**Background**
A microgravity institute drops experiment capsules down a steel tube, 3,500 mm in bore, that is pumped out to 10 Pa. It needs a capsule hoist with release gear. A small crew of technicians hooks a capsule on at the floor. The gear lifts it, holds it during pump-down and lets it fall. Capsules return with plastic beads from the braking bed on them.

**Goals**
- Lift 500 kg through 110 m at 0.25 m/s.
- Take capsules 800 mm wide and leave a clear path of at least 1.5 m.
- Hold the capsule without any supply, and prove the lock before lifting.
- Release it without a push or a twist.
- Give it air and data until just before release, with no cable hanging in the tube.

**Constraints**
- Capsule stud: neck 25 mm, head 34 mm, shoulder at 40° to the axis.
- The vacuum housing on the tube's head is 2.8 x 1.2 m inside and 0.9 m high, with mounting ledges along both long sides, 150 mm above its floor. Its end wall has one port, with a 680 x 370 mm flange and 18 M10 studs.
- No rigid piece longer than 5.5 m. Anything fixed to the wall over the tube's full height comes in repeating lengths. This order covers one length, within 860 kg for the whole gear.
- Whatever rope, belt or chain lifts the load breaks at no less than ten times its working load.
- Emergency stops at the hoist and on the floor; neither may free the capsule. The tower supplies the control cabinet, the floor pendant and 400 V three-phase.
- One unit a year. A premium product: reliability comes before cost.
- The maker is a special-machine builder with machining, sheet, welding, moulding and assembly shops, and outside suppliers for castings, forgings, heat treatment, coatings and electronics.

The designer's answer:

**What hangs on the rope**

The capsule is 500 kg. I estimate 77 kg for a release head, 136 kg for whatever guides it, and 61 kg for 110 m of rope. That makes 774 kg x 9.81 = 7.6 kN, the worst steady pull. At release 4.9 kN leaves the rope at once.

Thin gas breaks down at a few hundred volts and carries little heat away. So only 24 V enters the tube, and nothing in it may need a fan.

**Four choices that shape the gear**

| Question | Chosen | Rejected | Why it loses |
|---|---|---|---|
| Steadying and feeding the head | crossbeam on two wall rails, lifted by the head | free head with a trailing cable | 110 m of cable hangs in the tube, and the head swings with a period of 2π√(110/9.81) = 21 s |
| Storing the rope | one-layer drum with a travelling sheave | same drum, fixed sheave | 96 turns x 13.5 mm = 1.3 m; at 1.5° of rope angle the sheave must stand 0.65 / tan 1.5° = 25 m away |
| Release | spring-locked ball latch, opened by air | electromagnet | it drops the capsule when current fails |
| Motor | outside the vacuum, shaft through the port | motor beside the drum | 400 V and a fan-cooled motor at 10 Pa |

**A beam without a motor**

The beam parks on rubber buffers at the lower station, and the head goes on down alone. On the way up the head's flange meets the beam's ring and carries it along. The rails are 40 x 20 mm bars, 5 m long, joined by dowels and fishplates. One pair is detailed here; 23 lengths give 111 m of beam travel.

Each end of the beam has guide heads 1,390 mm apart in height. A drag of 100 N on one rail then costs only 100 x 1,650 / 1,390 = 119 N at the rollers. Eccentric bushes set each urethane roller to the rail.

The arms slope down and outward from the centre box, away from the capsule. The clear path is about 1.8 m wide at its narrowest, level with the top of a held capsule.

**Feeding a head that can turn**

Rope twist turns the head, so it hangs on a thrust bearing and must dock at any angle. Two spring pins meet two brass ring tracks for power and data. Air enters through a gallery between two inflatable seals. Vented, the seals stand (202 − 200) / 2 = 1 mm clear of the body, so the head can leave under its own weight.

The cone's 84 mm tip enters a 224 mm mouth, which catches a head up to 70 mm off centre. Inductive couplers at the stations charge the beam's battery, so no cable follows it.

**Letting go**

Six 12 mm balls close under the stud's head. Each carries 4,905 / 6 = 818 N upright, and the 40° shoulder pushes it outward with 818 / tan 40° = 975 N. A piston's hardened land holds them in, under a 570 N spring.

To open, the piston slides against 6 x 975 x 0.1 = 585 N of friction. Air at 6 bar on 100 mm gives 4.7 kN, or 3.5 kN after the fully pressed spring. One stroke vents about 0.6 l of free air; in 1,100 m³ that adds 0.05 Pa. The balls retreat evenly all round, where a hook would leave from one side.

Balls, land and ball holes have a dry MoS2 film. Three air jets are to blow beads out of the socket on the floor; whether they get them all has to be tested with the buyer's beads. Two sensors must both show the latch locked before a lift. A plug on a cylinder of 50 mm stroke serves the capsule and withdraws before release. Eight disc springs cushion the head's rebound.

**Winch: torque and braking**

- Drum: 400 mm to the rope's middle, so 7.6 kN x 0.2 m = 1.52 kN m. The level-wind adds about 0.05 kN m.
- Drive: 3 kW at 1,430 rpm gives 20 N m; x 120 x 0.92 = 2.2 kN m, 1.4 times the need. At 11.9 rpm the rope runs at 0.25 m/s.
- Motor brake: 32 N m x 120 = 3.8 kN m. Caliper on the drum's disc: 12 kN x 0.25 m = 3.0 kN m. Either holds the load alone.
- Level-wind: 45 / 20 teeth x 6 mm lead = 13.5 mm a turn, exactly one groove. The screw's 3.3° lead angle locks itself, so a lost chain drops nothing.

The drum is three lengths of 459 mm, to suit the lathe. Six rods at 33 kN give 6 x 33 x 0.1 x 0.19 m = 3.8 kN m of friction at each joint, above the drive's 2.7 kN m peak; dowels clock the grooves and back this up.

The lengths are aluminium, 64 kg lighter than steel ones with 8 mm under the grooves. The full drum carries a rope pressure of 7,600 / (200 x 13.5) = 2.8 N/mm². In aluminium, 8 mm could buckle at 1.4 N/mm², so 12 mm is left under the grooves: 69,000 x (12 / 188)³ / 3.64 = 4.9 N/mm², 1.8 times the need, with the end discs and the ribs between the grooves not counted. The rope stresses this wall to 7,600 / (12 x 13.5) = 47 N/mm², and the 7 mm left over the joint rings to 80 N/mm² before the rings help; 6061-T6 yields at 240 N/mm². If the drum cools by 20 K, the steel rods lose about a tenth of their pull, which leaves 3.4 kN m at the joints.

Two lip seals close the shaft's way out. Their housing floats 1.5 mm and is centred on the shaft before it is screwed down.

**Materials and making, for one a year**

No tooling pays at this volume, so nearly everything starts from bar, tube, plate or a forged ring.

| Pieces | Material | Process and what it asks |
|---|---|---|
| Box plates, guide cheeks | aluminium 6061-T6 | laser-cut; flat outlines, threads added after |
| Arms, struts, diagonals | mild steel S235 | square tube, compound saw cuts, welded; a 4 mm vent in each |
| Cone, body, shell, flange | aluminium 6061-T6 | turned; pilots centre the stack |
| Nose, piston | case-hardening steel 16MnCr5 | turned, hardened, ground on fits |
| Latch housing, base disc, sheaves | steel C45 | turned |
| Spindle, tip sleeve, drum stubs | alloy steel 42CrMo4 | turned; drive stub hardened under its seals |
| Drum lengths | aluminium 6061-T6 | turned and ball-milled; only the grooves hard-anodised, against the rope's wear |
| Drum end discs | structural steel S355 | laser-cut, turned and ground |
| Winch frame | mild steel S235 | sawn and welded; the level-wind sits on a milled, shimmed bed |

Bought parts include the motor, reducer, brakes, rope, bearings, profile rails, lead screw, couplers, battery, valves and a 6 l, 200 bar air bottle.

**Cables, hoses and the stop line**

Leads follow the truss and are tied every 300 mm, with loops at the carriages. Air runs from the bottle along the arm and diagonal to the docking sleeve.

A stop removes the motor's power, sets both brakes and drops an enable line. Without that line a dump valve vents the head, so neither latch nor plug can move. Between the stations the line is always open.

**Building and servicing it**

Rails are shimmed plumb and to gauge first. The beam is bolted up and lowered between them, and the upper stations follow. The winch is built on its frame. The latch is assembled as a unit, and the head is stacked on four tie rods. For service, their nuts are undone through the latch housing; the base then comes out with board and valves attached.

**Check against the brief**

| Target | Verdict |
|---|---|
| 500 kg, 110 m, 0.25 m/s | met: torque reserve 1.4, 119 m of rope travel |
| 800 mm capsule, 1.5 m path | met: about 1.8 m |
| Holds without supply, lock proven | met: spring lock, two sensors |
| No push or twist at release | to be tested, with film wear; the balls press the stud with about 4.9 GPa, and even hardened bearing steel marks above 4.2 GPa, so the buyer has to name the stud's hardness, and larger or more balls have to be worked out |
| Air and data, no hanging cable | met at the top station; missed on the way up, with neither air nor data for about 7 minutes; the head must get a radio link with a battery, and an air tank that can feed only the service plug, sized to the capsule's demand; whether the plug stays on against that air, with its cylinder vented, is to be tested |
| Work at 10 Pa | to be tested: leakage at the lip seals |
| Housing 2.8 x 1.2 x 0.9 m | met in size for the winch: 2.48 x 0.96 x 0.76 m; the brake disc hangs 95 mm below the ledges. Its place is open: the tube's axis must lie 2.26 m from the port's flange and at least 0.62 m and 0.34 m from the long walls, which the buyer has yet to confirm. Met at the top: the beam has a mast only on the right, where it rises into the housing to its sensors; a left one, outside the housing, would end 64 mm above its floor level |
| Port flange | met in size: 680 x 370 mm, 18 holes; the studs' pattern and the port's middle, 0.12 m above the ledges and 0.20 m beside the tube's axis, are assumed, and must be had from the buyer before the bulkhead is drilled |
| Longest piece 5.5 m | met: 5.0 m, and the rails repeat; the four leads along the wall to the lower couplers are drawn in one run, and must get a plug at each rail length |
| 860 kg | missed: about 912 kg, estimated, even with the aluminium drum; where the other 52 kg and the weight of the parts still to be added can come off has to be worked out |
| Rope at ten times its load | met: 110 / 7.6 = 14 |
| Stops that keep the capsule held | met: the 570 N spring keeps the vented latch locked, and the weaker brake holds 3.0 kN m against 1.5 |
| Cost | not costed |

The beam has no safety gear of its own. If it hangs up, the load pin misses its weight and stops the winch, but 136 kg can still break loose above the floor. Before release each carriage must get a grip that holds it on its rail whenever the flange doesn't carry the ring, and that a short lift frees, since the head's rebound at a drop can set it; the load on the rail brackets has to be worked out. The model that follows has neither these grips nor the head's radio link, battery and air tank. The flat coupler seats have legs of 64 mm, because 65 mm would reach 0.6 mm past the curved wall at one edge.

design.py (build123d, millimetres) builds the pieces and their assembly, and ends with product, the parts list, where each made piece names the folder of its shop programs. Its other words: bodies: what moves as one, the first standing still; joins: how the copies of a body hold; joints: a tree, each at 0 in the pose drawn; stops: copies that meet at the end of a range; couples: gears, screws, belts and cables; followers: pushed along until they touch; springs: their two ends; cables: drawn only; order: each copy with the way it comes from, and how far; show: about six seconds of the product at work; stands: false if it is held, hung or bolted down; mounted: what a wall, door or bench holds; carries: the load of its use; yearly: how many are made in a year; spec: the ratings, loads, sizes and flows of such a product; drives: what moves each axis; tools: tool points with their payload; unit: two parts of one bought reducer or screw. Part 1 of 6:

FILE: design.py
"""Capsule hoist and release gear of a drop tower: rails, riding crossbeam, release head and winch."""

import math

from build123d import *


# ---- Threads and fasteners
PITCH = {3: 0.5, 4: 0.7, 5: 0.8, 6: 1, 8: 1.25, 10: 1.5, 12: 1.75, 16: 2, 24: 3}
CLEAR = {3: 3.4, 4: 4.5, 5: 5.5, 6: 6.6, 8: 9, 10: 11, 12: 13.5, 16: 17.5}  # ISO 273, medium
SINK = {6: 11, 8: 15}  # counterbores
CAP_HEAD = {3: (5.5, 2.5), 4: (7, 3), 5: (8.5, 4), 6: (10, 5), 8: (13, 6), 10: (16, 8), 12: (18, 10), 16: (24, 14)}  # ISO 4762: head, key
THIN_NUT = {12: (17, 4), 16: (19, 2.8), 18: (24, 4)}  # fine thread: across flats, height
NUT = {4: (7, 3.2), 8: (13, 6.8), 10: (16, 8.4), 12: (18, 10.8), 16: (24, 14.8)}  # ISO 4032: across flats, height
NYLON_COLLAR = (15, 3)  # ISO 7040, M10
ALLEN_NUT = (18, 18, 10, 12)  # M10: outside, height, thread, key
WASHER = {6: (6.4, 17, 3), 8: (8.4, 16, 1.6), 10: (10.5, 20, 2), 16: (17, 30, 3)}  # ISO 7089; M6: DIN 7349
SHIM, SHIM_T = (35, 30, 9), 2  # slotted machinery shims; each pack is made up to the gap that the fitter measures
PORT_D, PORT_PITCH, PORT_DEPTH = 9.728, 0.907, 8  # G1/8 air port
ELBOW_THREAD, ELBOW_H, ELBOW_REACH = 6, 14, 21  # push-in elbow for 6 mm tube
GLAND_THREAD, GLAND_L = 8, 25  # cable gland M16
VENT_D = 4  # every closed tube breathes into the vacuum
LEAD_IN = 0.5
DOWEL_PRESS = 0.03  # reamed under size

# ---- Rails and stations. One of the tower's 23 rail lengths stands between the two stations
RAIL_X, RAIL_W, RAIL_T = 1650, 40, 20
RAIL_Z, RAIL_L = 1100, 5000
BEAM_TRAVEL = 1200  # and 5 m more for each further rail length, 111 m in all
BRACKETS_AT = (200, 2500, 4800)  # along the rail
RAIL_DOWEL, RAIL_DOWEL_X, FISHPLATE, FISH_SCREWS = (8, 30), 10, (200, 12), (30, 75)  # two dowels and a fishplate join each length to the next
BRACKET_T, BRACKET_R, BRACKET_TOP, BRACKET_H, BRACKET_SPAN, BRACKET_L = 4, 4, 76, 53, 186, 80
BRACKET_SCREWS, BRACKET_ANCHOR, BRACKET_ANCHOR_HOLE = (-20, 20), 74, 18
STEEL_T = 8  # plate of the stations and of the arms
STATION_X, STATION_W, STATION_H, STATION_LAND = 1735, 140, 110, 15
SHELF_L, SHELF_GAP, SHELF_NOTCH = 130, 70, 30
GUSSET_L, GUSSET_H, GUSSET_Y = 90, 75, 50
STATION_ANCHORS = [(y, z) for y in (-22, 22) for z in (-35, -75)]
BUFFER_X, BUFFER_D, BUFFER_H, BUFFER_STUD = 1620, 30, 30, 10
COUPLER_L, COUPLER_W, COUPLER_PITCH, COUPLER_GAP, WALL_COUPLER_SCREWS = 52, 40, 25, 4, (18, 14)
SEAT_LEG, SEAT_T, SEAT_L = 64, 5, 70  # the flat seat just clears the curved wall

# ---- Centre box. Chords, arms and ties lie in four upright planes that form a rhombus in plan
BOX_Z, PLATE_T = 3660, 10
SIDE_Y, SPLAY = 172, 5.7
PLATE_X, PLATE_PEAK_R, PLATE_HOLE = 305, 400, 304
CHORD, CHORD_WALL, CHORD_FROM = 50, 4, 145
CHORD_Z = BOX_Z + PLATE_T + CHORD / 2
DECK_Z = CHORD_Z + CHORD / 2
CHORD_BOLTS, CHORD_TAPS = (195, 275), (390, 515, 630)  # along the side plane
RING_BORE, RING_OD, RING_LIP, RING_PCD, RING_SCREWS = 286, 360, 12, 336, 16
DOCK_Z = BOX_Z - RING_LIP
END_X, END_T = 753, 12
NODE_X = END_X + END_T
END_W, END_H, END_TAB_W, END_TOP, END_FOOT_W, END_BOTTOM = 260, 66, 116, 110, 84, -75
NODE_W, NODE_TOP, NODE_BOTTOM = 256, 115, -65
NODE_BOLTS = [(y, z) for y in (-32, 32) for z in (-5, 80)]
NODE_DOWELS, DOWEL_D = [(-32, 38), (32, 38)], 10
BLOCK_X, BLOCK_L, BLOCK_H = 740, 140, 25  # lamp blocks under the ends of the box
BLOCK_GROOVE, BLOCK_GROOVE_X, BLOCK_SEAM_X, BLOCK_SCREW_Y, LAMP_X, LAMP_L = (84, 18, 10), -18, 38, 28, -30, 45

# ---- Arms and ties
ARM, STRUT, TUBE_WALL = 40, 35, 3
ARM_ROOT_Z, STRUT_ROOT_Z, LOW_NODE_Z, HIGH_NODE_Z = 3675, 3765, 2810, 4365
POST_X, POST_D, POST_W, POST_WALL = 1495, 60, 80, 4
FOOT_X, FOOT_W, FOOT_BOLT_Y = POST_X - STEEL_T, 104, 20
LOW_FOOT_BOLT, HIGH_FOOT_BOLT, FOOT_EDGE = 55, 45, 13
TIE_Z = 4440  # underside of the top ties
TIE_FROM, TIE_TO, TIE_APEX_BOLTS, TIE_END_BOLT = 6, 1490, (22, 122), 1460
TIE_STUD, TIE_LUG_AT, TIE_LUG, TIE_LUG_HOLE = 960, 775, (40, 75, 4), 10  # on the left rear tie
LEDGE_L = 70
PAD_L, PAD_W = 128, 50
APEX_X, APEX_HOLE, APEX_PLAY_HOLE, APEX_SEAT = 142, 200, 15, 2
PAD_Z = TIE_Z - PLATE_T - SHIM_T - STEEL_T

# ---- Docking sleeve: it centres the head, and feeds it air between two inflatable seals at any angle of the swivel
SLEEVE_Z, SLEEVE_H, SLEEVE_OD, SLEEVE_BORE, SLEEVE_MOUTH, SLEEVE_FUNNEL = 4000, 80, 280, 200.4, 224, 20
SLEEVE_SEALS, SLEEVE_SEAL_W, SLEEVE_SEAL_BORE, SLEEVE_GROOVE_D = (40, 64), 12, 202, 226  # vented, they stand 1 mm clear of the head
GALLERY_Z, GALLERY_W, GALLERY_D, GALLERY_ANGLE, AIR_HOLE = 52, 6, 208, -8, 5
GUIDE_TUBE_OD, GUIDE_TUBE_WALL, GUIDE_TUBE_SEAT = 220, 5, 4
GUIDE_TUBE_Z = SLEEVE_Z + SLEEVE_H - GUIDE_TUBE_SEAT
GUIDE_TUBE_L = TIE_Z - PLATE_T + APEX_SEAT - GUIDE_TUBE_Z
HANGER_R, HANGER_DEPTH, HANGER_L = 125, 20, 390
SPACER_SLEEVE = (12, 8.4)  # it keeps an M8 screw from crushing plastic or a tube
HOLDER_IN, HOLDER_OUT, HOLDER_W, HOLDER_PINS, HOLDER_SENSOR, SEAT_SENSOR_L = 121, 182, 156, (0, 9), -9, 80
GUARD_IN, GUARD_T, GUARD_BOSS, GUARD_GAP, GUARD_LEAD = 119, 8, (20, 64), 2, 2  # GUARD_GAP: over the tracks
GUARD_Z = DECK_Z + PLATE_T
HOLDER_Z = GUARD_Z + GUARD_T

# ---- Carriages
BAR_Z, BAR_H, BAR_W, BAR_L, BAR_X = 2660, 30, 80, 350, 1515
BAR_PAD, BAR_STEP, BAR_POCKET, BAR_POCKET_Y, BAR_POCKET_DEPTH = 92, 8, (68, 68), 85, 20
POST_Z, POST_TOP = BAR_Z + BAR_H, 4560
POST_MID = POST_X + POST_D / 2
PLUG_H, PLUG_PLAY, PLUG_BOLT_Z, PLUG_SCREW_X = 50, 0.4, 28, 13
FINGER_X, FINGER_L, FINGER_W, FINGER_H, FINGER_Y, FINGER_GROOVE = 1478, 190, 50, 20, 148, (12, 6)
FINGER_SCREWS = [(x, y) for x in (-18, 18) for y in (-15, 15)]  # about the middle of the cross bar
FINGER_HOLES = [(112, 16), (128, 16)]  # for cable ties
COUPLER_X, COUPLER_Z = 1646, BAR_Z + BAR_STEP
WALL_COUPLER_X = COUPLER_X + COUPLER_L + COUPLER_GAP
ANGLE_OUT, ANGLE_UP, ANGLE_T, ANGLE_L, ANGLE_GLAND, ANGLE_HOLES = 70, 50, 5, 110, (48, 27), (34, 58)
GUIDE_ZS = (2900, 4290)
CHEEK_T, CHEEK_H, CHEEK_FROM, CHEEK_TO, CHEEK_BOLTS = 20, 130, 1500, 1642, (-10, 45)
ROLLER_D, ROLLER_W, ROLLER_HUB_L, ROLLER_HUB_D, FACE_ROLLER_Z, FLANK_ROLLER_Z = 80, 30, 46, 20, 25, -35
ECCENTRIC, HUB_FLATS, AXLE_HOLE = 1, 22, 10.2  # a spanner on its free end turns each hub until its roller lies on the rail
ROLLER_Y = (RAIL_T + ROLLER_D) / 2
FACE_ROLLER_X = RAIL_X - ROLLER_D / 2
SPACER_L, SPACER_D, SPACER_BORE = (POST_W - ROLLER_HUB_L) / 2, 20, 10.5
MAST, MAST_Z, MAST_TOP, MAST_BOLTS = 50, 4475, 5030, (4495, 4540)
FLAG_L, FLAG_W, FLAG_T = 120, 60, 4
PARK_Z = GUIDE_ZS[0] - CHEEK_H / 2 - BUFFER_H
TOP_STATION_Z = GUIDE_ZS[1] + CHEEK_H / 2 + BEAM_TRAVEL + BUFFER_H

# ---- Equipment on the beam
TRAY_FROM, TRAY_TO, TRAY_T = 365, 645, 4
BATTERY_X, BATTERY, BATTERY_FEET = 505, (170, 110, 95), (95, 40)
STRAP_L, STRAP_W, STRAP_T = 270, 24, 6
CASE_X, CASE_Y, CASE, CASE_WALL, CASE_FLOOR, CASE_SCREW_Y = 597, 12, (200, 120, 150), 3, 6, 40
CASE_Z = DECK_Z + STRAP_T
CASE_GLANDS, CASE_BOARD_X, CASE_LID_SCREWS, CASE_LID = [(x, y) for x in (56, 82) for y in (-39, -13, 13, 39)], -30, (92, 52), 5
BOARD_L, BOARD_W, BOARD_T, BOARD_HOLES, STANDOFF_H = 80, 60, 1.6, (35, 25), 10
BOARD_PLUGS = {"supply": (-22, 23), "dock": (-8, 23), "sensor 1": (6, 23), "sensor 2": (20, 23), "valves": (-19, -23), "bus 1": (1, -23), "bus 2": (19, -23)}
BOTTLE_X, BOTTLE_D, BOTTLE_Z, BOTTLE_L, BOTTLE_DOME, BOTTLE_NECK, REGULATOR_L = 1340, 160, 3290, 430, 45, (40, 25), 55
CLAMP_ZS, CLAMP_T, CLAMP_OD, CLAMP_STEM, CLAMP_SLIT, CLAMP_LUG = (3360, 3630), 20, 190, 64, 4, (29, 32)
LINER_T, LINER_SQUEEZE = 3, 0.3  # the full bottle is 0.6 wider than the empty one
CRADLE_OD, CRADLE_BORE, CUSHION_D = 84, 46, 70
CRADLE_Z = BOTTLE_Z - LINER_T - CLAMP_T

# ---- Release head, from the face of the nose up
CAPSULE_KG = 500
NOSE_D, NOSE_H, NOSE_SCREW_R, NOSE_SCREW_START, NOSE_PIN = 100, 45, 39, 47, (25, 131)
STUD_BORE, STUD_DEPTH, STUD_LEAD = 34.6, 92, 3  # takes the capsule's stud: head 34, neck 25, shoulder 40 degrees to the axis, with a MoS2 dry film
SOCKET_D, SOCKET_TOP, SPRING_PILOT = 49.3, 98, 33
BALL_D, BALL_Z, BALL_R, BALL_OUT, BALL_HOLE, BALL_LIP = 12, 72, 18.65, 5, 12.2, 16.7
NECK_D, NECK_STEP_D, NECK_STEP_Z, HOUSING_Z, HOUSING_D = 90, 120, 115, 125, 176
HOUSING_SCREW_R, HOUSING_SCREWS, BLOW_PORT = 72, 10, (257, 58)
BLOW_HOLE, BLOW_Z, BLOW_RELIEF = 4, 52.5, (69, 57, 12)  # the relief leads the air past the skirt of the open piston
SKIRT_BORE, PISTON_BORE, LATCH_STROKE, PISTON_PLAY = 66, 100, 12, 0.08
PISTON_Z, PISTON_HEAD_Z, PISTON_HEAD_H, PISTON_BOSS, CUP_FLOOR_Z = 66, 143.5, 20, (20, 1.5), 155
LOCK_BORE, LOCK_LAND, RELEASE_BORE, RELEASE_RAMP = 49.4, 9, 59.4, 7
SEAL_GROOVE_D, SEAL_GROOVE_W = 93.2, 5.2  # for O-ring 93 x 4
SPRING_D, SPRING_WIRE, SPRING_COILS, SPRING_FREE = 46, 6, 4, 68  # 570 N locked, 1190 N open
BASE_Z, BASE_H, BASE_D, BASE_SPIGOT_H = 175, 37, 272, 10
SENSOR_AT, SENSOR_L, SENSOR_GAP, LATCH_PORT = [(-24, 18), (4, 32)], 70, 0.8, (-2, 14)  # either sensor sees the locked piston
SENSOR_NOSE, SENSOR_GROOVE, SENSOR_HOLE = (10, 16), (7.6, 4.5, 2), ((13, 22), (12, 42), (11, 46))  # for O-ring 7 x 1.5
FLANGE_Z, FLANGE_H, FLANGE_D, FLANGE_BORE, FLANGE_RECESS = 150, 35, 325, 204, (224, 3)
FLANGE_SCREW_R, FLANGE_SCREWS, FLANGE_GROOVES, FLANGE_GROOVE = 127, 16, (12, 23), (3, 2)
TOOTH_Z, TOOTH_T, TOOTH_SEAT, TOOTH_BORE, TOOTH_ROOT, TOOTH_TIP, TEETH = BASE_Z + BASE_H, 10, 2, 176, 270, 280, 48
TOOTH_SCREW_R, WIRE_SLOT = 95, (100, 126, 10)
DECK_TOP = TOOTH_Z + TOOTH_T - TOOTH_SEAT
INSULATOR_T, TRACK_T, TRACK_W, TRACK_RS = 2, 1.5, 4.5, (124.5, 131)  # two brass tracks on the toothed ring
TRACK_Z = TOOTH_Z + TOOTH_T + INSULATOR_T
SHELL_D, SHELL_WALL, SHELL_DECK, SHELL_RIM_Z, SHELL_SEAMS, SEAM = 235, 8, 24, 390, (300, 330), (2, 0.5)
WAIST_Z, WAIST_D, WAIST_BORE, PILOT_D, PILOT_H, WAIST_PILOT = 425, 188, 168, 176, 6, 34
BODY_Z, BODY_D, BODY_BORE, BODY_BEVEL, BODY_SCREW = 535, 200, 170, 2, (160, 562)
CONE_Z, CONE_KNEE, CONE_TOP, CONE_TIP_D, CONE_PILOT = 790, (156, 885), 1010, 84, 26
TIP_Z, TIP_D, TIP_STEP_Z, TIP_STEP_D, TIP_TOP = 1012, 78, 1232, 60, 1262
TIP_SCREW = (175, 1202)
TERMINAL_D, TERMINAL_TOP, TERMINAL_SEAT, TERMINAL_THREAD, ROPE_D = 26, 1390, 26, 40, 12
TIE_ROD_ANGLES, TIE_ROD_SINK, TIE_ROD_DEPTH, TIE_ROD_L, KEY_HOLE = (18, 126, 198, 306), (20, 19), 25, 605, 15
SPINDLE_D, SPINDLE_HEAD, SPINDLE_SEAT, SPINDLE_THREAD, CROSS_PIN_D = 40, (62, 16), 26, (30, 2, 37), 8
SWIVEL_BORE, SWIVEL_Z, SEAT_WASHER, SEAT_RECESS, BUSH = 80.4, 930, (80, 42, 5), 3, (44, 40)
DISC_SPRING, DISC_SPRINGS, THRUST = (80, 41, 3, 5.3), 8, (68, 19, 11)  # DIN 2093 B 80, bearing 51208
SPRINGS_Z = SWIVEL_Z - SEAT_WASHER[2] - SEAT_RECESS - DISC_SPRINGS * DISC_SPRING[3]
THRUST_TOP = SPRINGS_Z - SEAT_WASHER[2]
SPINDLE_Z = THRUST_TOP - THRUST[1] - SPINDLE_HEAD[1]
ROD_ANGLES, ROD_D, PLUG_PLATE_Z, PLUG_PLATE_T, PLUG_PLATE_W, PLUG_OFFSET, PLUG_STROKE = (54, 90), 10, 100, 6, 20, 34, 50
ROD_HOLE, ROD_FLATS = 12, (9, 8, 10)  # ROD_FLATS: across, height, width
HOSE_ANGLES, HOSE_HOLE, GROMMET = (270, 342), 18, (22, 14, 2, 10)
NIPPLE_ANGLE, SERVICE_ANGLE, NIPPLE_THREAD, NIPPLE_HOLE = 234, 162, 10, 11  # air and current from the floor's service lead
CYLINDER_W, CYLINDER_L, CYLINDER_HOLES, CYLINDER_ROD = 39.5, 89, 26, 6  # compact cylinder 25 x 50
ROD_L = DECK_TOP - CYLINDER_ROD - PLUG_PLATE_Z - PLUG_PLATE_T
RACK_T, RACK_R, RACK_W, RACK_H, RACK_FOOT, RACK_Y, RACK_SCREWS = 3, 3, 90, 260, 36, -8, (28, 25)
RACK_BOARD_Z, RACK_VALVE_Z, VALVE, VALVE_HOLES = 90, 195, (60, 90, 36), 36
DOCK_LIFT = DOCK_Z - FLANGE_Z - FLANGE_H  # the rope's travel until the flange picks the beam up
PIN_TRAVEL, PIN_L, PIN_TIP = 2, 60, 8
PIN_Z = TRACK_Z + TRACK_T + DOCK_LIFT - PIN_TRAVEL

# ---- Winch, in the vacuum housing on the head of the tube
FRAME_Z, GIRDER_W, GIRDER_H, GIRDER_WALL, TRACK_GIRDER_W, TRACK_GIRDER_WALL = 6320, 80, 100, 5, 200, 4
FRAME_TOP = FRAME_Z + GIRDER_H
FRAME_FROM, FRAME_TO, BULKHEAD_X, TRACK_Y, BRAKE_Y, STAY_Y = -220, 2200, 2260, 170, -510, 190
BEARING_XS = (605, 2140)
CROSS_XS = (-160, *BEARING_XS)
FRAME_FOOT, FRAME_FOOT_HOLES, FRAME_FOOT_Y = (70, 8, 90), ((22, -15), (12, 28)), 42  # leg, wall, length; (diameter, place)
FRAME_SLEEVE = (24, 3, GIRDER_H - GIRDER_WALL + 1)  # it keeps the bolts from crushing the tubes
DRUM_R, DRUM_OD, DRUM_BORE, DRUM_X, DRUM_TURNS, SPARE_TURNS = 200, 397, 364, 690, 96, 5  # DRUM_R: to the middle of the rope
DRUM_Y = -DRUM_R
GROOVE_PITCH, GROOVE_R, GROOVE_DEPTH = 13.5, 6.4, 4.5  # left-hand; DIN 15061 for 12 mm rope
SEGMENTS, SEGMENT_TURNS = 3, 34
SEGMENT_L = SEGMENT_TURNS * GROOVE_PITCH
DRUM_END = DRUM_X + SEGMENTS * SEGMENT_L
SEGMENT_SEAT, SEAT_PLAY, JOINT_RING_T, JOINT_RING_BORE = (374, 10), 0.1, 19.5, 350
DRUM_DOWEL, DRUM_DOWEL_R, DRUM_DOWEL_ANGLES = (4, 16), 190.5, (0, 55, 120, 180, -120, -55)  # uneven: they fit only where the grooves meet
DISC_T, DISC_SPIGOT, DISC_WINDOW, CHEEK_D, BRAKE_DISC_D = 16, 3, (80, 120), 450, 530
DRUM_ROD_R, DRUM_RODS, DRUM_ROD_L = 163, 6, 1430  # class 8.8, drawn up with 70 N m to 33 kN each
ROPE_GUARD, ROPE_GUARD_WALL, ROPE_GUARD_GAP, ROPE_GUARD_XS, GUARD_TAB_XS = 30, 2, 3, (700, 2015), (900, 1800)
JOURNAL_D, STUB_FLANGE, STUB_PILOT_H, STUB_SHOULDER_D, STUB_PCD, STUB_SCREWS, STUB_DOWEL = 60, (130, 16), 15, 72, 100, 6, (12, 35)
PILLOW_H, PILLOW_FOOT, PILLOW_BOLTS, PILLOW_RING, PILLOW_SHORT = 69.8, (241, 70, 25), 184, (75.6, 65.1), 25.4  # UCP212
DRUM_Z = FRAME_TOP + PILLOW_H
ROPE_X = DRUM_X + SPARE_TURNS * GROOVE_PITCH  # where the rope leaves the drum
ROPE_CLAMP, ROPE_CLAMP_R, ROPE_CLAMP_ANGLES, ROPE_CLAMP_END = (40, 42, 12), 203, (-105, -120, -135), 22.5  # ROPE_CLAMP_END: from the brake disc
SHEAVE_R, SHEAVE_OD, SHEAVE_RIM, SHEAVE_HUB, SHEAVE_Z = 150, 326, 28, (110, 42), FRAME_TOP + 370
SHEAVE_BEARING, SHEAVE_SHOULDER, CIRCLIP = (40, 80, 30.2), 70, (83.5, 2.5, 2.65)  # bearing 3208, circlip DIN 472
PIN_HEAD, CAP, CAP_THREAD = (50, 8), (64, 8), 31
STAND_FOOT, STAND_WINDOW, UPRIGHT_T, UPRIGHT_Y, UPRIGHT_WS, UPRIGHT_TOP_R = (320, 184, 18), (110, 130), 20, -30, (170, 110), 22
KEEPER, KEEPER_R = (12, 70), 172  # a pin over each sheave keeps a slack rope in the groove
NUT_BOX, NUT_BOX_WALL, NUT_HOLE, NUT_SEAT = (200, 160, 100), 8, 47, (72, 1)
BED_FROM, BED_TO, BED_W, BED_T, BED_REBATE = 314, 2180, 190, 19, 3
TRACK_SEAT, TRACK_SEAT_X, TRACK_SEAT_Y, TRACK_SEAT_PITCH, TRACK_SEATS, BED_SINK = (40, 24, 12), 345, 82, 180, 11, 8.5
BED_Z = FRAME_TOP + TRACK_SEAT[2] + SHIM_T
TRACK_X, TRACK_L, TRACK_END, TRACK_PITCH, PROFILE_Z = 370, 1670, 25, 60, BED_Z + BED_T - BED_REBATE  # two profile rails 25
PROFILE, PROFILE_WAIST, PROFILE_SINK = (23, 22), (16.6, 8, 17), 9
BOGIE, BOGIE_BODY, BOGIE_GAP, BOGIE_HOLES, BOGIE_THREAD = (104.6, 48, 40), 78.6, 5.5, (25, 17.5), 8
BOGIE_X, BOGIE_Y = 125, 60  # the worst of the four blocks takes 13.5 kN of its 49 kN static rating
STAND_Z = PROFILE_Z + BOGIE[2]
STAND_TOP = STAND_Z + STAND_FOOT[2]
PEDESTAL, PEDESTAL_WALL = (188, STAND_Z - FRAME_TOP), 10
SCREW_D, SCREW_LEAD, SCREW_JOURNAL, SCREW_END = 36, 6, 25, 20  # Tr 36 x 6: its lead angle of 3.3 degrees holds the rope's pull without the chain
SCREW_Z = STAND_TOP + NUT_BOX[2] / 2
SUPPORT_W, SUPPORT_HIGH, SUPPORT_H, SUPPORT_SINK, SUPPORT_BOLTS = (106, 64), (70, 80), 48, (17, 11), 85  # BF25 and BK25
FLOATING_L, FIXED_L, FIXED_LID, FIXED_BOLTS = 30, 42, 12, 22
RISER_LS, RISER_W, RISER_H, RISER_BUFFER_Z = (50, 130), 110, SCREW_Z - SUPPORT_H - BED_Z - BED_T, 42
LEAD_NUT, LEAD_NUT_FLANGE, LEAD_NUT_PCD = (45, 54), (70, 16), 58
CHAIN_PITCH, CHAIN_ROLLER, CHAIN_INSIDE, CHAIN_W, CHAIN_H = 9.525, 6.35, 5.72, 11, 8.2  # ISO 606, 06B-1
CHAIN_X, CHAIN_LINKS, DRUM_TEETH, SCREW_TEETH = 2207, 112, 45, 20
SPROCKET_T, SPROCKET_TIP, SPROCKET_FLARE, SPROCKET_HUB, SPROCKET_WALL = 5.3, 2.5, 25, 22, 13
DRUM_KEY, SCREW_KEY, SPROCKET_KEY_X = (8, 7, 25, 4), (6, 6, 25, 3.5), CHAIN_X - SPROCKET_HUB / 2  # DIN 6885 A: width, height, length, depth in the shaft
TENSIONER, TENSIONER_FOOT, TENSIONER_SCREW_Y, TENSIONER_SHOE = (24, 28, 26), (64, 4), 26, (36, 16)
BULKHEAD_T, BULKHEAD_W, BULKHEAD_H, BULKHEAD_Z, BULKHEAD_BORE = 15, 680, 370, 6440, 100
BULKHEAD_OUT = BULKHEAD_X + BULKHEAD_T
RIM_W, RIM_SKIM, RIM_R, RIM_GROOVE, RIM_GROOVE_IN, RIM_CORD, RIM_HOLE_IN, RIM_PITCH = 42, 1, 20, (6, 4), 32, 5, 14, 110  # ..._IN: from the edge
END_FLANGE, END_FLANGE_SCREWS, BONDED_SEAL = (132, 130, 12), (54, 45), (18.4, 10.7, 2)
GLAND_PLATE, GLAND_PCD, GLAND_FLOAT, LIP_SEAL, LIP_SEAL_Z = (160, 14), 136, 1.5, (80, 8), 5
GASKET_T, GASKET_GAP, GASKET_STOP_D = 2, 1.7, 108  # a collar limits the squeeze to 15%
REDUCER_X, REDUCER, REDUCER_BELOW, REDUCER_INPUT, REDUCER_RATIO = 2420, (200, 300, 400), 145, 150, 120
OUTPUT_BORE, OUTPUT_D, OUTPUT_L, KEY = 55, 85, 220, (16, 10, 140, 6)  # key DIN 6885 A
TORQUE_ARM, TORQUE_PIN_D, TORQUE_LUG = 250, 40, (90, 40)
MOTOR_FLANGE, MOTOR_PCD, MOTOR_SPIGOT, MOTOR_SHAFT, MOTOR_D, MOTOR_L, MOTOR_BELL = (250, 13), 215, (180, 4), (28, 60), 196, 312, 80  # IEC 100L B5
BRAKE, BRAKE_PCD, BRAKE_DISC, BRAKE_HUB = (148, 64), 132, (9, 10), (42, 25)
ENCODER, ENCODER_SHAFT, ENCODER_PCD, TETHER_T = (58, 40), 12, 48, 0.5
FLEXURE_R, FLEXURE_W, FLEXURE_SLOT, FLEXURE_ARC, TETHER_R = 38, 1.5, 4, 160, 46
CALIPER, CALIPER_REACH, CALIPER_BOLT = (160, 80, 25), 232, 58
TAB_T, TAB_W, TAB_L, TAB_END, FAIRLEAD = 8, 60, 160, 30, (40, 25, 20)
FAIRLEAD_CLIP = (23.9, 1.2, 1.3)  # circlip DIN 471: groove, thickness, width of the groove
LIMIT_SENSOR, LIMIT_GAP, LIMIT_XS = (18, 80), 40, (POST_MID - 40, POST_MID + 40)
STOP_BOX, SOCKET = (68, 53, 6), (120, 43, 30, 6)
EARTH_LUG = (10, 1.7, 18, 5.5)  # palm, its thickness, reach, barrel
STOP_POINT, SOCKET_POINT, FEEDTHROUGH_POINT, EARTH_POINT = (-255, 0), (0, -180), (-180, -20), (90, -175)  # on the bulkhead, from the drum's axis
DRUM_RANGE = 360 * DRUM_TURNS
ROPE_PER_DEGREE = math.radians(DRUM_R) - GROOVE_PITCH / 360  # the travelling sheave takes a little back
WIND_IN = (DOCK_LIFT + BEAM_TRAVEL) / ROPE_PER_DEGREE
DRUM_TRAVEL = [-WIND_IN, DRUM_RANGE - WIND_IN]
STAND_XS = (SHEAVE_R, ROPE_X - SHEAVE_R)
TRAVERSE = [round(angle * GROOVE_PITCH / 360) + spare for angle, spare in zip(DRUM_TRAVEL, (-2, 2))]  # to its buffers
RISER_XS = [STAND_XS[1] + end + way * (STAND_FOOT[0] / 2 + BUFFER_H) for end, way in zip(TRAVERSE, (-1, 1))]  # their inner faces
SUPPORT_XS = (RISER_XS[0] - RISER_LS[0] / 2, BEARING_XS[1])

UP, DOWN, RIGHT, LEFT, BACK, FRONT = (0, 0, 1), (0, 0, -1), (1, 0, 0), (-1, 0, 0), (0, 1, 0), (0, -1, 0)
STANDING, HANGING = (Align.CENTER, Align.CENTER, Align.MIN), (Align.CENTER, Align.CENTER, Align.MAX)
HANDS = (1, -1)


# ---- Patterns and features
def facing(point, way):
    """A place on a face: its z points out of the metal."""
    return Plane(point, z_dir=way).location


def laid(point, x, z):
    return Plane(point, x_dir=x, z_dir=z).location


def polar(radius, angle):
    return radius * math.cos(math.radians(angle)), radius * math.sin(math.radians(angle))


def circle_of(radius, count, start=0):
    return [polar(radius, start + 360 * k / count) for k in range(count)]


def corners(x, y):
    return [(i * x, j * y) for i in HANDS for j in HANDS]


def level(points, z, way=UP):
    return [facing((x, y, z), way) for x, y in points]


def radial(radius, angle, z):
    return facing((*polar(radius, angle), z), (*polar(1, angle), 0))


def on_side(along, hand=1):
    """The point of the right side plane that lies so far from the middle."""
    x, y = polar(along, -SPLAY)
    return x, hand * (SIDE_Y + y)


def side_y(x):
    return SIDE_Y - x * math.tan(math.radians(SPLAY))


def on_all_sides(places):
    return [(way * on_side(along)[0], on_side(along, hand)[1]) for way in HANDS for hand in HANDS for along in places]


def hole(d, depth):
    Cylinder(d / 2, depth, align=HANGING, mode=Mode.SUBTRACT)


def tapped(d, depth, pitch=None):
    """A blind thread, drilled three pitches deeper."""
    pitch = pitch or PITCH[d]
    hole(d, depth)
    hole(d - pitch, depth + 3 * pitch)


def sunk(d, depth, sink):
    """A clearance hole with a counterbore for a cap screw."""
    hole(CLEAR[d], depth)
    hole(SINK[d], sink)


def rounds(*steps, mode=Mode.ADD):
    """Cylinders on the axis: (diameter, from, to)."""
    for d, low, high in steps:
        with Locations((0, 0, low)):
            Cylinder(d / 2, high - low, align=STANDING, mode=mode)


def half_section(points):
    """The sketch of a turned piece, from (radius, height) points."""
    with BuildSketch(Plane.XZ) as section:
        Polygon(*points, align=None)
    return section.sketch


def broken(points, c=LEAD_IN, sharp=None):
    """The same section with a chamfer on each square outer corner, but the one that no tool reaches."""
    out = []
    for before, here, after in zip(points[-1:] + points[:-1], points, points[1:] + points[:1]):
        a, b = Vector(here) - Vector(before), Vector(after) - Vector(here)
        if here[0] > 0 and here != sharp and a.cross(b).Z > 0 and abs(a.dot(b)) < 1e-6 and min(a.length, b.length) > 2.5 * c:
            out += [tuple(Vector(here) + way.normalized() * c)[:2] for way in (-a, b)]
        else:
            out.append(here)
    return out


def grooved(radius, floor, z, width):
    """The four corners of a groove, going up."""
    return [(radius, z - width / 2), (floor, z - width / 2), (floor, z + width / 2), (radius, z + width / 2)]


def box_section(w, h, wall):
    """A box tube's section across X."""
    with BuildSketch(Plane.YZ) as section:
        RectangleRounded(w, h, 1.5 * wall)
        RectangleRounded(w - 2 * wall, h - 2 * wall, 0.5 * wall, mode=Mode.SUBTRACT)
    return section.sketch


def angle_section(w, h, wall):
    with BuildSketch(Plane.YZ) as section:
        Polygon((0, 0), (w, 0), (w, wall), (wall, wall), (wall, h), (0, h), align=None)
    return section.sketch


def folded_section(middle, t, r):
    """The edge of a strip that is folded square along its middle line."""
    points = [Vector(p) for p in middle]
    runs = [(b - a).normalized() for a, b in zip(points, points[1:])]
    lefts = [Vector(-run.Y, run.X) for run in runs]
    shifts = [lefts[0], *(a + b for a, b in zip(lefts, lefts[1:])), lefts[-1]]
    sides = {hand: [p + shift * (hand * t / 2) for p, shift in zip(points, shifts)] for hand in HANDS}
    with BuildSketch(Plane.XZ) as section:
        Polygon(*sides[-1], *sides[1][::-1], align=None)
        for k, (a, b) in enumerate(zip(runs, runs[1:]), 1):
            for hand in HANDS:
                fillet(section.vertices().sort_by_distance(sides[hand][k])[0], r if hand * a.cross(b).Z > 0 else r + t)
    return section.sketch


def make_ring(outside, bore, height):
    with BuildPart() as ring:
        with BuildSketch():
            Circle(outside / 2)
            Circle(bore / 2, mode=Mode.SUBTRACT)
        extrude(amount=height)
    return ring.part


# ---- Rails and stations
RAIL_DOWEL_POINTS = [(hand * RAIL_DOWEL_X, 0) for hand in HANDS]


def make_rail():
    """The dowels are pressed into its top, and slide into the foot of the next length."""
    taps = [z + dz for z in BRACKETS_AT for dz in BRACKET_SCREWS] + [*FISH_SCREWS, *(RAIL_L - z for z in FISH_SCREWS)]
    with BuildPart() as rail:
        Box(RAIL_W, RAIL_T, RAIL_L, align=STANDING)
        with Locations(*[facing((RAIL_W / 2, 0, z), RIGHT) for z in taps]):
            tapped(8, 16)
        with Locations(*level(RAIL_DOWEL_POINTS, RAIL_L)):
            hole(RAIL_DOWEL[0] - DOWEL_PRESS, RAIL_DOWEL[1] / 2 + 2)
        with Locations(*level(RAIL_DOWEL_POINTS, 0, DOWN)):
            hole(RAIL_DOWEL[0] + 0.03, RAIL_DOWEL[1] / 2 + 2)
    return rail.part


def make_fishplate():
    """It lies on the back of the rails, where no roller runs."""
    with BuildPart() as plate:
        Box(FISHPLATE[0], RAIL_T, FISHPLATE[1], align=STANDING)
        with Locations(*level([(hand * x, 0) for hand in HANDS for x in FISH_SCREWS], FISHPLATE[1])):
            hole(CLEAR[8], FISHPLATE[1])
    return plate.part


BRACKET_WEB = (BRACKET_TOP - BRACKET_T) / 2
BRACKET_FOLD = [(-BRACKET_SPAN / 2, BRACKET_H - BRACKET_T / 2), (-BRACKET_WEB, BRACKET_H - BRACKET_T / 2), (-BRACKET_WEB, BRACKET_T / 2)]
BRACKET_FOLD += [(-x, z) for x, z in BRACKET_FOLD[::-1]]


def make_rail_bracket():
    with BuildPart() as bracket:
        extrude(folded_section(BRACKET_FOLD, BRACKET_T, BRACKET_R), amount=BRACKET_L / 2, both=True)
        with Locations(*level([(0, y) for y in BRACKET_SCREWS], BRACKET_T)):
            hole(CLEAR[8], BRACKET_T)
        with Locations(*level([(hand * BRACKET_ANCHOR, 0) for hand in HANDS], BRACKET_H)):
            hole(BRACKET_ANCHOR_HOLE, BRACKET_T)  # for M12 studs in the tube's wall, with room to set the rail plumb
    return bracket.part


def make_station_back():
    with BuildPart() as back:
        with BuildSketch():
            with Locations((0, STATION_LAND - STATION_H / 2)):
                RectangleRounded(STATION_W, STATION_H, 5)
            with Locations(*STATION_ANCHORS):
                Circle(CLEAR[12] / 2, mode=Mode.SUBTRACT)
        extrude(amount=STEEL_T)
    return back.part


def make_station_shelf():
    """A fork round the rail; its origin lies on the back plate."""
    with BuildPart() as shelf:
        with BuildSketch() as outline:
            Rectangle(SHELF_L, STATION_W - 10, align=(Align.MAX, Align.CENTER))
            with Locations((-SHELF_NOTCH, 0)):
                Rectangle(SHELF_L, SHELF_GAP, align=(Align.MAX, Align.CENTER), mode=Mode.SUBTRACT)
            fillet(outline.vertices().filter_by(lambda v: v.X < 0), 4)
        extrude(amount=STEEL_T)
        with Locations(*level([(BUFFER_X - STATION_X, hand * ROLLER_Y) for hand in HANDS], STEEL_T)):
            hole(8, STEEL_T)
    return shelf.part


def make_station_gusset():
    with BuildPart() as gusset:
        with BuildSketch():
            Polygon((0, -GUSSET_H), (0, -10), (-10, 0), (-GUSSET_L, 0), (-GUSSET_L, -10), (-10, -GUSSET_H), align=None)
        extrude(amount=STEEL_T)
    return gusset.part


COUPLER_POINTS, WALL_COUPLER_POINTS = [(hand * COUPLER_PITCH / 2, 0) for hand in HANDS], corners(*WALL_COUPLER_SCREWS)


def make_coupler_seat():
    with BuildPart() as seat:
        extrude(angle_section(SEAT_LEG, SEAT_LEG, SEAT_T), amount=SEAT_L / 2, both=True)
        with Locations(*level([(y, SEAT_LEG - COUPLER_L / 2 + x) for x, y in WALL_COUPLER_POINTS], 0, DOWN)):
            hole(CLEAR[5], SEAT_T)
        with Locations(*[facing((hand * SEAT_L / 3.5, 0, SEAT_LEG / 1.5), FRONT) for hand in HANDS]):
            hole(CLEAR[8], SEAT_T)
    return seat.part


# ---- Centre box
RING_POINTS = circle_of(RING_PCD / 2, RING_SCREWS)
RING_TOP_POINTS = circle_of(RING_PCD / 2, RING_SCREWS // 2, 180 / (RING_SCREWS // 2))
HOLDER_POINTS = [RING_TOP_POINTS[0], RING_TOP_POINTS[-1]]
HANGER_POINTS = circle_of(HANGER_R, 4, 45)


def rhombus(reach, margin):
    """A plate's outline that follows the side planes."""
    with BuildSketch() as outline:
        half = [(-reach, -side_y(reach) - margin), (0, -SIDE_Y - margin), (reach, -side_y(reach) - margin)]
        Polygon(*half, *[(-x, -y) for x, y in half], align=None)
        fillet(outline.vertices().group_by(Axis.X)[1], PLATE_PEAK_R)
        fillet(outline.vertices().filter_by(lambda v: abs(v.X) > reach - 1), 4)
    return outline.sketch


def make_centre_plate(upper):
    with BuildPart() as plate:
        extrude(rhombus(PLATE_X, CHORD / 2), amount=PLATE_T)
        with Locations((0, 0, PLATE_T)):
            hole(PLATE_HOLE, PLATE_T)
        with Locations(*level(RING_TOP_POINTS if upper else RING_POINTS, PLATE_T)):
            hole(CLEAR[8], PLATE_T)
        with Locations(*level(on_all_sides(CHORD_BOLTS), PLATE_T)):
            hole(CLEAR[8] if upper else 8, PLATE_T)
    return plate.part


def make_lower_plate():
    return make_centre_plate(upper=False)


def make_upper_plate():
    return make_centre_plate(upper=True)


RING_FOOT, RING_H, RING_SPIGOT = RING_LIP + PLATE_T, RING_LIP + CHORD + 2 * PLATE_T, PLATE_HOLE / 2 - 0.2
DOCK_RING_SECTION = broken([(RING_BORE / 2 + 2, 0), (RING_SPIGOT, 0), (RING_SPIGOT, RING_FOOT), (RING_OD / 2, RING_FOOT), (RING_OD / 2, RING_FOOT + CHORD),
                            (RING_SPIGOT, RING_FOOT + CHORD), (RING_SPIGOT, RING_H), (RING_BORE / 2, RING_H), (RING_BORE / 2, 4)], 1)


def make_dock_ring():
    """The flange of the head lifts the beam by this ring's lip."""
    with BuildPart() as ring:
        revolve(half_section(DOCK_RING_SECTION), Axis.Z)
        with Locations(*level(RING_POINTS, RING_FOOT, DOWN), *level(RING_TOP_POINTS, RING_FOOT + CHORD)):
            tapped(8, 17)
    return ring.part


CHORD_L = END_X / math.cos(math.radians(SPLAY)) - CHORD_FROM


def make_chord():
    """Turned over, it serves the other side."""
    with BuildPart() as chord:
        extrude(box_section(CHORD, CHORD, CHORD_WALL), amount=CHORD_L + CHORD)
        split(bisect_by=Plane((CHORD_L, 0, 0), z_dir=(*polar(1, SPLAY), 0)), keep=Keep.BOTTOM)
        with Locations(*level([(along - CHORD_FROM, 0) for along in CHORD_BOLTS], CHORD / 2)):
            hole(CLEAR[8], CHORD)
        with Locations(*level([(along - CHORD_FROM, 0) for along in CHORD_TAPS], CHORD / 2)):
            hole(4, CHORD)
    return chord.part


def make_end_plate():
    """Its origin lies at the height of the chords' middle."""
    with BuildPart() as plate:
        with BuildSketch() as outline:
            Rectangle(END_W, END_H)
            Rectangle(END_TAB_W, END_TOP, align=(Align.CENTER, Align.MIN))
            Rectangle(END_FOOT_W, -END_BOTTOM, align=(Align.CENTER, Align.MAX))
            fillet(outline.vertices(), 6)
            with Locations(*NODE_BOLTS):
                Circle(CLEAR[12] / 2, mode=Mode.SUBTRACT)
        extrude(amount=END_T)
        with Locations(*level(NODE_DOWELS, END_T)):
            hole(DOWEL_D - DOWEL_PRESS, END_T)
        with Locations(*[facing((hand * BLOCK_SCREW_Y, END_BOTTOM, END_T / 2), FRONT) for hand in HANDS]):
            tapped(6, 14)
    return plate.part


BLOCK_SCREW_POINTS = [(END_X + END_T / 2 - BLOCK_X, hand * BLOCK_SCREW_Y) for hand in HANDS]


def make_lamp_block():
    """Its top face looks down the tube; the lamp sits sheltered in its groove."""
    with BuildPart() as block:
        with BuildSketch():
            RectangleRounded(BLOCK_L, END_FOOT_W, 3)
        extrude(amount=BLOCK_H)
        with BuildSketch(Plane.XY.offset(BLOCK_H)):
            with Locations((BLOCK_GROOVE_X, 0)):
                SlotOverall(*BLOCK_GROOVE[:2])
        extrude(amount=-BLOCK_GROOVE[2], mode=Mode.SUBTRACT)
        with Locations((BLOCK_SEAM_X, 0, BLOCK_H)):
            Box(3, END_FOOT_W, 2, align=HANGING, mode=Mode.SUBTRACT)
        with Locations(*level(BLOCK_SCREW_POINTS, BLOCK_H)):
            sunk(6, BLOCK_H, 7)
        with Locations((LAMP_X, 0, BLOCK_H)):
            hole(12, BLOCK_H)
    return block.part


# ---- Arms: two lower tubes, two upper struts and two diagonals meet on the node plate
def strut_line(kind, hand):
    """A tube's size, place, length, and the (mitre, bevel) of its two ends."""
    size, start, end, last = {"arm": (ARM, (NODE_X + STEEL_T, ARM_ROOT_Z), (FOOT_X, LOW_NODE_Z), RIGHT),
                              "strut": (STRUT, (NODE_X + STEEL_T, STRUT_ROOT_Z), (FOOT_X, HIGH_NODE_Z), RIGHT),
                              "diagonal": (STRUT, (NODE_X, STRUT_ROOT_Z), (on_side(sum(TIE_APEX_BOLTS) / 2)[0], PAD_Z), UP)}[kind]
    a, b = (Vector(x, hand * side_y(x), z) for x, z in (start, end))
    plane = Plane(a, x_dir=b - a, z_dir=(*polar(1, hand * (-90 - SPLAY)), 0))
    cuts = [tuple(-math.degrees(math.atan(Vector(face).dot(way) / Vector(face).dot(plane.x_dir))) for way in (plane.y_dir, plane.z_dir)) for face in (RIGHT, last)]
    return size, plane.location, (b - a).length, cuts


def make_strut(kind, hand):
    size, _, length, cuts = strut_line(kind, hand)
    with BuildPart() as strut:
        extrude(box_section(size, size, TUBE_WALL), amount=length + size, both=True)
        for x, (mitre, bevel), keep in zip((0, length), cuts, (Keep.TOP, Keep.BOTTOM)):
            split(bisect_by=Plane((x, 0, 0), z_dir=(1, -math.tan(math.radians(mitre)), -math.tan(math.radians(bevel)))), keep=keep)
        with Locations((3 * size, 0, size / 2)):
            hole(VENT_D, TUBE_WALL)
    return strut.part


def make_rear_arm():
    return make_strut("arm", 1)


def make_front_arm():
    return make_strut("arm", -1)


def make_rear_strut():
    return make_strut("strut", 1)


def make_front_strut():
    return make_strut("strut", -1)


def make_rear_diagonal():
    return make_strut("diagonal", 1)


def make_front_diagonal():
    return make_strut("diagonal", -1)


def make_node_plate():
    with BuildPart() as plate:
        with BuildSketch():
            with Locations((0, (NODE_TOP + NODE_BOTTOM) / 2)):
                RectangleRounded(NODE_W, NODE_TOP - NODE_BOTTOM, 10)
            with Locations(*NODE_BOLTS):
                Circle(CLEAR[12] / 2, mode=Mode.SUBTRACT)
        extrude(amount=STEEL_T)
        with Locations(*level(NODE_DOWELS, STEEL_T)):
            hole(DOWEL_D + 0.03, STEEL_T)
    return plate.part


def make_foot(bolt, top):
    with BuildPart() as foot:
        with BuildSketch() as outline:
            with Locations((0, top)):
                Rectangle(FOOT_W, top + bolt + FOOT_EDGE, align=(Align.CENTER, Align.MAX))
            fillet(outline.vertices().group_by(Axis.Y)[0], 8)
        extrude(amount=STEEL_T)
        with Locations(*level(corners(FOOT_BOLT_Y, bolt), STEEL_T)):
            hole(8, STEEL_T)
    return foot.part


def make_lower_foot():
    return make_foot(LOW_FOOT_BOLT, LOW_FOOT_BOLT + FOOT_EDGE)


def make_upper_foot():
    return make_foot(HIGH_FOOT_BOLT, TIE_Z - STEEL_T - HIGH_NODE_Z)


def make_ledge():
    """It carries the outer ends of the top ties; its origin lies on the post."""
    with BuildPart() as ledge:
        with BuildSketch() as outline:
            Rectangle(LEDGE_L, FOOT_W, align=(Align.MAX, Align.CENTER))
            fillet(outline.vertices().group_by(Axis.X)[0], 8)
        extrude(amount=STEEL_T)
        with Locations(*level([(x - POST_X, y) for x, y in (on_side(TIE_END_BOLT, hand) for hand in HANDS)], STEEL_T)):
            hole(8, STEEL_T)
    return ledge.part


def make_apex_pad():
    with BuildPart() as pad:
        with BuildSketch():
            RectangleRounded(PAD_L, PAD_W, 5)
        extrude(amount=STEEL_T)
        with Locations(*level([(along - sum(TIE_APEX_BOLTS) / 2, 0) for along in TIE_APEX_BOLTS], STEEL_T)):
            hole(8, STEEL_T)
    return pad.part


def make_apex_plate():
    """It carries the docking sleeve, and is shimmed and shifted onto the axis of the docked head before its screws are tightened."""
    with BuildPart() as plate:
        extrude(rhombus(APEX_X, PAD_W / 2), amount=PLATE_T)
        rounds((APEX_HOLE, 0, PLATE_T), (GUIDE_TUBE_OD + 0.2, 0, APEX_SEAT), mode=Mode.SUBTRACT)
        for d, points in ((APEX_PLAY_HOLE, on_all_sides(TIE_APEX_BOLTS)), (CLEAR[8], HANGER_POINTS)):
            with Locations(*level(points, PLATE_T)):
                hole(d, PLATE_T)
    return plate.part


def make_top_tie():
    with BuildPart() as tie:
        extrude(box_section(STRUT, STRUT, TUBE_WALL), amount=TIE_TO - TIE_FROM)
        with Locations(*level([(along - TIE_FROM, 0) for along in (*TIE_APEX_BOLTS, TIE_END_BOLT)], STRUT / 2)):
            sunk(8, STRUT, TUBE_WALL)  # the heads pass the upper wall and bear on the lower one
        with Locations((TIE_STUD - TIE_FROM, 0, STRUT / 2)):
            hole(CLEAR[8], STRUT)
            hole(SPACER_SLEEVE[0] + 0.2, TUBE_WALL)
    return tie.part


def make_tie_lug():
    """An eye for a tool's lanyard; its origin lies under the middle of the tie."""
    wide, long, thick = TIE_LUG
    with BuildPart() as lug:
        with BuildSketch():
            with Locations((0, STRUT / 2 - long / 2)):
                RectangleRounded(wide, long, 6)
            with Locations((0, STRUT / 2 - long + wide / 2)):
                Circle(TIE_LUG_HOLE / 2, mode=Mode.SUBTRACT)
        extrude(amount=thick)
    return lug.part


# ---- Docking sleeve
SLEEVE_INSIDE = [point for d, z, width in ((SLEEVE_GROOVE_D, SLEEVE_SEALS[0], SLEEVE_SEAL_W), (GALLERY_D, GALLERY_Z, GALLERY_W), (SLEEVE_GROOVE_D, SLEEVE_SEALS[1], SLEEVE_SEAL_W))
                 for point in grooved(SLEEVE_BORE / 2, d / 2, z, width)]
SLEEVE_PORTS = [(GALLERY_ANGLE, GALLERY_Z), *[(0, z) for z in SLEEVE_SEALS]]
SEAL_RING_SECTION = [(SLEEVE_MOUTH / 2, 0), (SLEEVE_OD / 2 - 1, 0), (SLEEVE_OD / 2, 1), (SLEEVE_OD / 2, SLEEVE_H - 1), (SLEEVE_OD / 2 - 1, SLEEVE_H),
                     (GUIDE_TUBE_OD / 2 + 1, SLEEVE_H), (GUIDE_TUBE_OD / 2 + 0.2, SLEEVE_H - 0.8), (GUIDE_TUBE_OD / 2 + 0.2, SLEEVE_H - GUIDE_TUBE_SEAT),
                     (SLEEVE_BORE / 2 + 1, SLEEVE_H - GUIDE_TUBE_SEAT), (SLEEVE_BORE / 2, SLEEVE_H - GUIDE_TUBE_SEAT - 2), *SLEEVE_INSIDE[::-1], (SLEEVE_BORE / 2, SLEEVE_FUNNEL)]


def make_seal_ring():
    with BuildPart() as ring:
        revolve(half_section(SEAL_RING_SECTION), Axis.Z)
        with Locations(*level(HANGER_POINTS, SLEEVE_H)):
            tapped(8, HANGER_DEPTH + 2)
        with Locations(*[radial(SLEEVE_OD / 2, angle, z) for angle, z in SLEEVE_PORTS]):
            tapped(PORT_D, PORT_DEPTH, PORT_PITCH)
            hole(AIR_HOLE, (SLEEVE_OD - SLEEVE_BORE) / 2)
    return ring.part


GUIDE_TUBE_SECTION = broken([(GUIDE_TUBE_OD / 2 - GUIDE_TUBE_WALL, 0), (GUIDE_TUBE_OD / 2, 0), (GUIDE_TUBE_OD / 2, GUIDE_TUBE_L), (GUIDE_TUBE_OD / 2 - GUIDE_TUBE_WALL, GUIDE_TUBE_L)])


def make_guide_tube():
    with BuildPart() as tube:
        revolve(half_section(GUIDE_TUBE_SECTION), Axis.Z)
    return tube.part


PIN_POINTS = [polar(radius, angle) for radius, angle in zip(TRACK_RS, HOLDER_PINS)]
SEAT_SENSOR_POINT = polar(TRACK_RS[1], HOLDER_SENSOR)
GUARD_DEPTH = GUARD_Z - PIN_Z - PIN_TRAVEL - GUARD_GAP


def make_contact_guard():
    """Its boss sheathes the pins and the seat sensor, and fends a swinging head off by the cone."""
    with BuildPart() as guard:
        with BuildSketch():
            with Locations(((GUARD_IN + HOLDER_OUT) / 2, 0)):
                RectangleRounded(HOLDER_OUT - GUARD_IN, HOLDER_W, 8)
        extrude(amount=GUARD_T)
        with BuildSketch():
            with Locations((GUARD_IN + GUARD_BOSS[0] / 2, 0)):
                RectangleRounded(*GUARD_BOSS, 5)
        extrude(amount=-GUARD_DEPTH)
        chamfer(guard.faces().sort_by(Axis.Z)[0].edges(), GUARD_LEAD)
        for d, points in ((CLEAR[8], HOLDER_POINTS), (5, PIN_POINTS), (12.5, [SEAT_SENSOR_POINT])):
            with Locations(*level(points, GUARD_T)):
                hole(d, GUARD_T + GUARD_DEPTH)
    return guard.part

def make_contact_holder():
    """It insulates the pins, and stands back behind the guard."""
    with BuildPart() as holder:
        with BuildSketch():
            with Locations(((HOLDER_IN + HOLDER_OUT) / 2, 0)):
                RectangleRounded(HOLDER_OUT - HOLDER_IN, HOLDER_W, 8)
        extrude(amount=PLATE_T)
        for d, points in ((SPACER_SLEEVE[0] + 0.2, HOLDER_POINTS), (4, PIN_POINTS), (12, [SEAT_SENSOR_POINT])):
            with Locations(*level(points, PLATE_T)):
                hole(d, PLATE_T)
    return holder.part


# ---- Carriages
FOOT_BOLT_POINTS = [(y, node + z) for node, bolt in ((LOW_NODE_Z, LOW_FOOT_BOLT), (HIGH_NODE_Z, HIGH_FOOT_BOLT)) for y, z in corners(FOOT_BOLT_Y, bolt)]
PLUG_BOLT_POINTS = [(hand * FOOT_BOLT_Y, POST_Z + PLUG_BOLT_Z) for hand in HANDS]
MAST_BOLT_POINTS = [(0, z) for z in MAST_BOLTS]
CLAMP_BOLT_POINTS = [(hand * FOOT_BOLT_Y, z + CLAMP_T / 2) for z in (*CLAMP_ZS, CRADLE_Z) for hand in HANDS]
CHEEK_BOLT_ZS = [z + dz for z in GUIDE_ZS for dz in CHEEK_BOLTS]


def make_post():
    """It lies along X, with its outer face up."""
    with BuildPart() as post:
        extrude(box_section(POST_W, POST_D, POST_WALL), amount=POST_TOP - POST_Z)
        with Locations(*level([(z - POST_Z, y) for y, z in PLUG_BOLT_POINTS], POST_D / 2)):
            hole(CLEAR[8], POST_D)
        for d, points in ((8, FOOT_BOLT_POINTS + MAST_BOLT_POINTS), (6, CLAMP_BOLT_POINTS)):
            with Locations(*level([(z - POST_Z, y) for y, z in points], POST_D / 2)):
                sunk(d, POST_D, POST_WALL)  # the heads pass the outer wall and bear on the inner one
        with Locations(*[facing((z - POST_Z, POST_W / 2, 0), BACK) for z in CHEEK_BOLT_ZS]):
            hole(CLEAR[10], POST_W)
    return post.part


PLUG_SIZE = (POST_D - 2 * POST_WALL - PLUG_PLAY, POST_W - 2 * POST_WALL - PLUG_PLAY)
PLUG_SCREW_POINTS = [(hand * PLUG_SCREW_X, 0) for hand in HANDS]


def make_post_plug():
    with BuildPart() as plug:
        with BuildSketch():
            RectangleRounded(*PLUG_SIZE, 4)
        extrude(amount=PLUG_H)
        chamfer(plug.faces().sort_by(Axis.Z)[-1].edges(), 1)
        with Locations(*level(PLUG_SCREW_POINTS, PLUG_H)):
            hole(CLEAR[8], PLUG_H)
        with Locations(*[facing((PLUG_SIZE[0] / 2, y, z - POST_Z), RIGHT) for y, z in PLUG_BOLT_POINTS]):
            hole(CLEAR[8], PLUG_SIZE[0])
    return plug.part


def make_cross_bar():
    """It lies along X, upside down: the pad in its middle is the bar's lowest face."""
    with BuildPart() as bar:
        Box(BAR_L, BAR_W, BAR_H - BAR_STEP, align=STANDING)
        Box(BAR_PAD, BAR_W, BAR_H, align=STANDING)
        with BuildSketch(Plane.XY.offset(BAR_H)):
            with GridLocations(2 * BAR_POCKET_Y, 1, 2, 1):
                RectangleRounded(*BAR_POCKET, 8)
        extrude(amount=-BAR_POCKET_DEPTH, mode=Mode.SUBTRACT)
        with Locations(*level([(hand * FINGER_Y + y, x) for hand in HANDS for x, y in FINGER_SCREWS], BAR_H - BAR_STEP)):
            tapped(6, 14)
        with Locations(*level([(y, x + POST_MID - BAR_X) for x, y in PLUG_SCREW_POINTS], 0, DOWN)):
            tapped(8, 17)
    return bar.part


def make_finger():
    """Upside down, from its inner end."""
    with BuildPart() as finger:
        Box(FINGER_L, FINGER_W, FINGER_H, align=(Align.MIN, Align.CENTER, Align.MIN))
        with Locations((FINGER_L / 2, 0, FINGER_H)):
            Box(FINGER_L, *FINGER_GROOVE, align=HANGING, mode=Mode.SUBTRACT)
        with Locations(*level([(BAR_X - FINGER_X + x, y) for x, y in FINGER_SCREWS], FINGER_H)):
            sunk(6, FINGER_H, 7)
        with Locations(*level([(COUPLER_X - FINGER_X + hand * COUPLER_PITCH / 2, 0) for hand in HANDS], FINGER_H)):
            hole(CLEAR[5], FINGER_H)
        with Locations(*level(FINGER_HOLES, FINGER_H)):
            hole(5, FINGER_H)
    return finger.part


def make_gland_angle():
    with BuildPart() as angle:
        extrude(angle_section(ANGLE_OUT, ANGLE_UP, ANGLE_T), amount=ANGLE_L / 2, both=True)
        with Locations(*level([(hand * ANGLE_GLAND[1], ANGLE_GLAND[0]) for hand in HANDS], 0, DOWN)):
            hole(16, ANGLE_T)
        with Locations(*level([(0, y) for y in ANGLE_HOLES], 0, DOWN)):
            hole(5, ANGLE_T)
        with Locations(*[facing((y, 0, z - POST_Z), FRONT) for y, z in PLUG_BOLT_POINTS]):
            hole(CLEAR[8], ANGLE_T)
    return angle.part


def make_guide_cheek():
    """Its origin lies on the post's middle."""
    with BuildPart() as cheek:
        with BuildSketch():
            with Locations(((CHEEK_FROM + CHEEK_TO) / 2 - POST_MID, 0)):
                RectangleRounded(CHEEK_TO - CHEEK_FROM, CHEEK_H, 6)
        extrude(amount=CHEEK_T)
        with Locations(*level([(0, z) for z in CHEEK_BOLTS], CHEEK_T)):
            hole(CLEAR[10], CHEEK_T)
        with Locations((FACE_ROLLER_X - POST_MID, FACE_ROLLER_Z, CHEEK_T)):
            hole(AXLE_HOLE, CHEEK_T)
        with Locations(facing((CHEEK_TO - POST_MID, FLANK_ROLLER_Z, CHEEK_T / 2), RIGHT)):
            tapped(10, 22)
    return cheek.part


SPACER_SECTION = broken([(SPACER_BORE / 2, 0), (SPACER_D / 2, 0), (SPACER_D / 2, SPACER_L), (SPACER_BORE / 2, SPACER_L)])
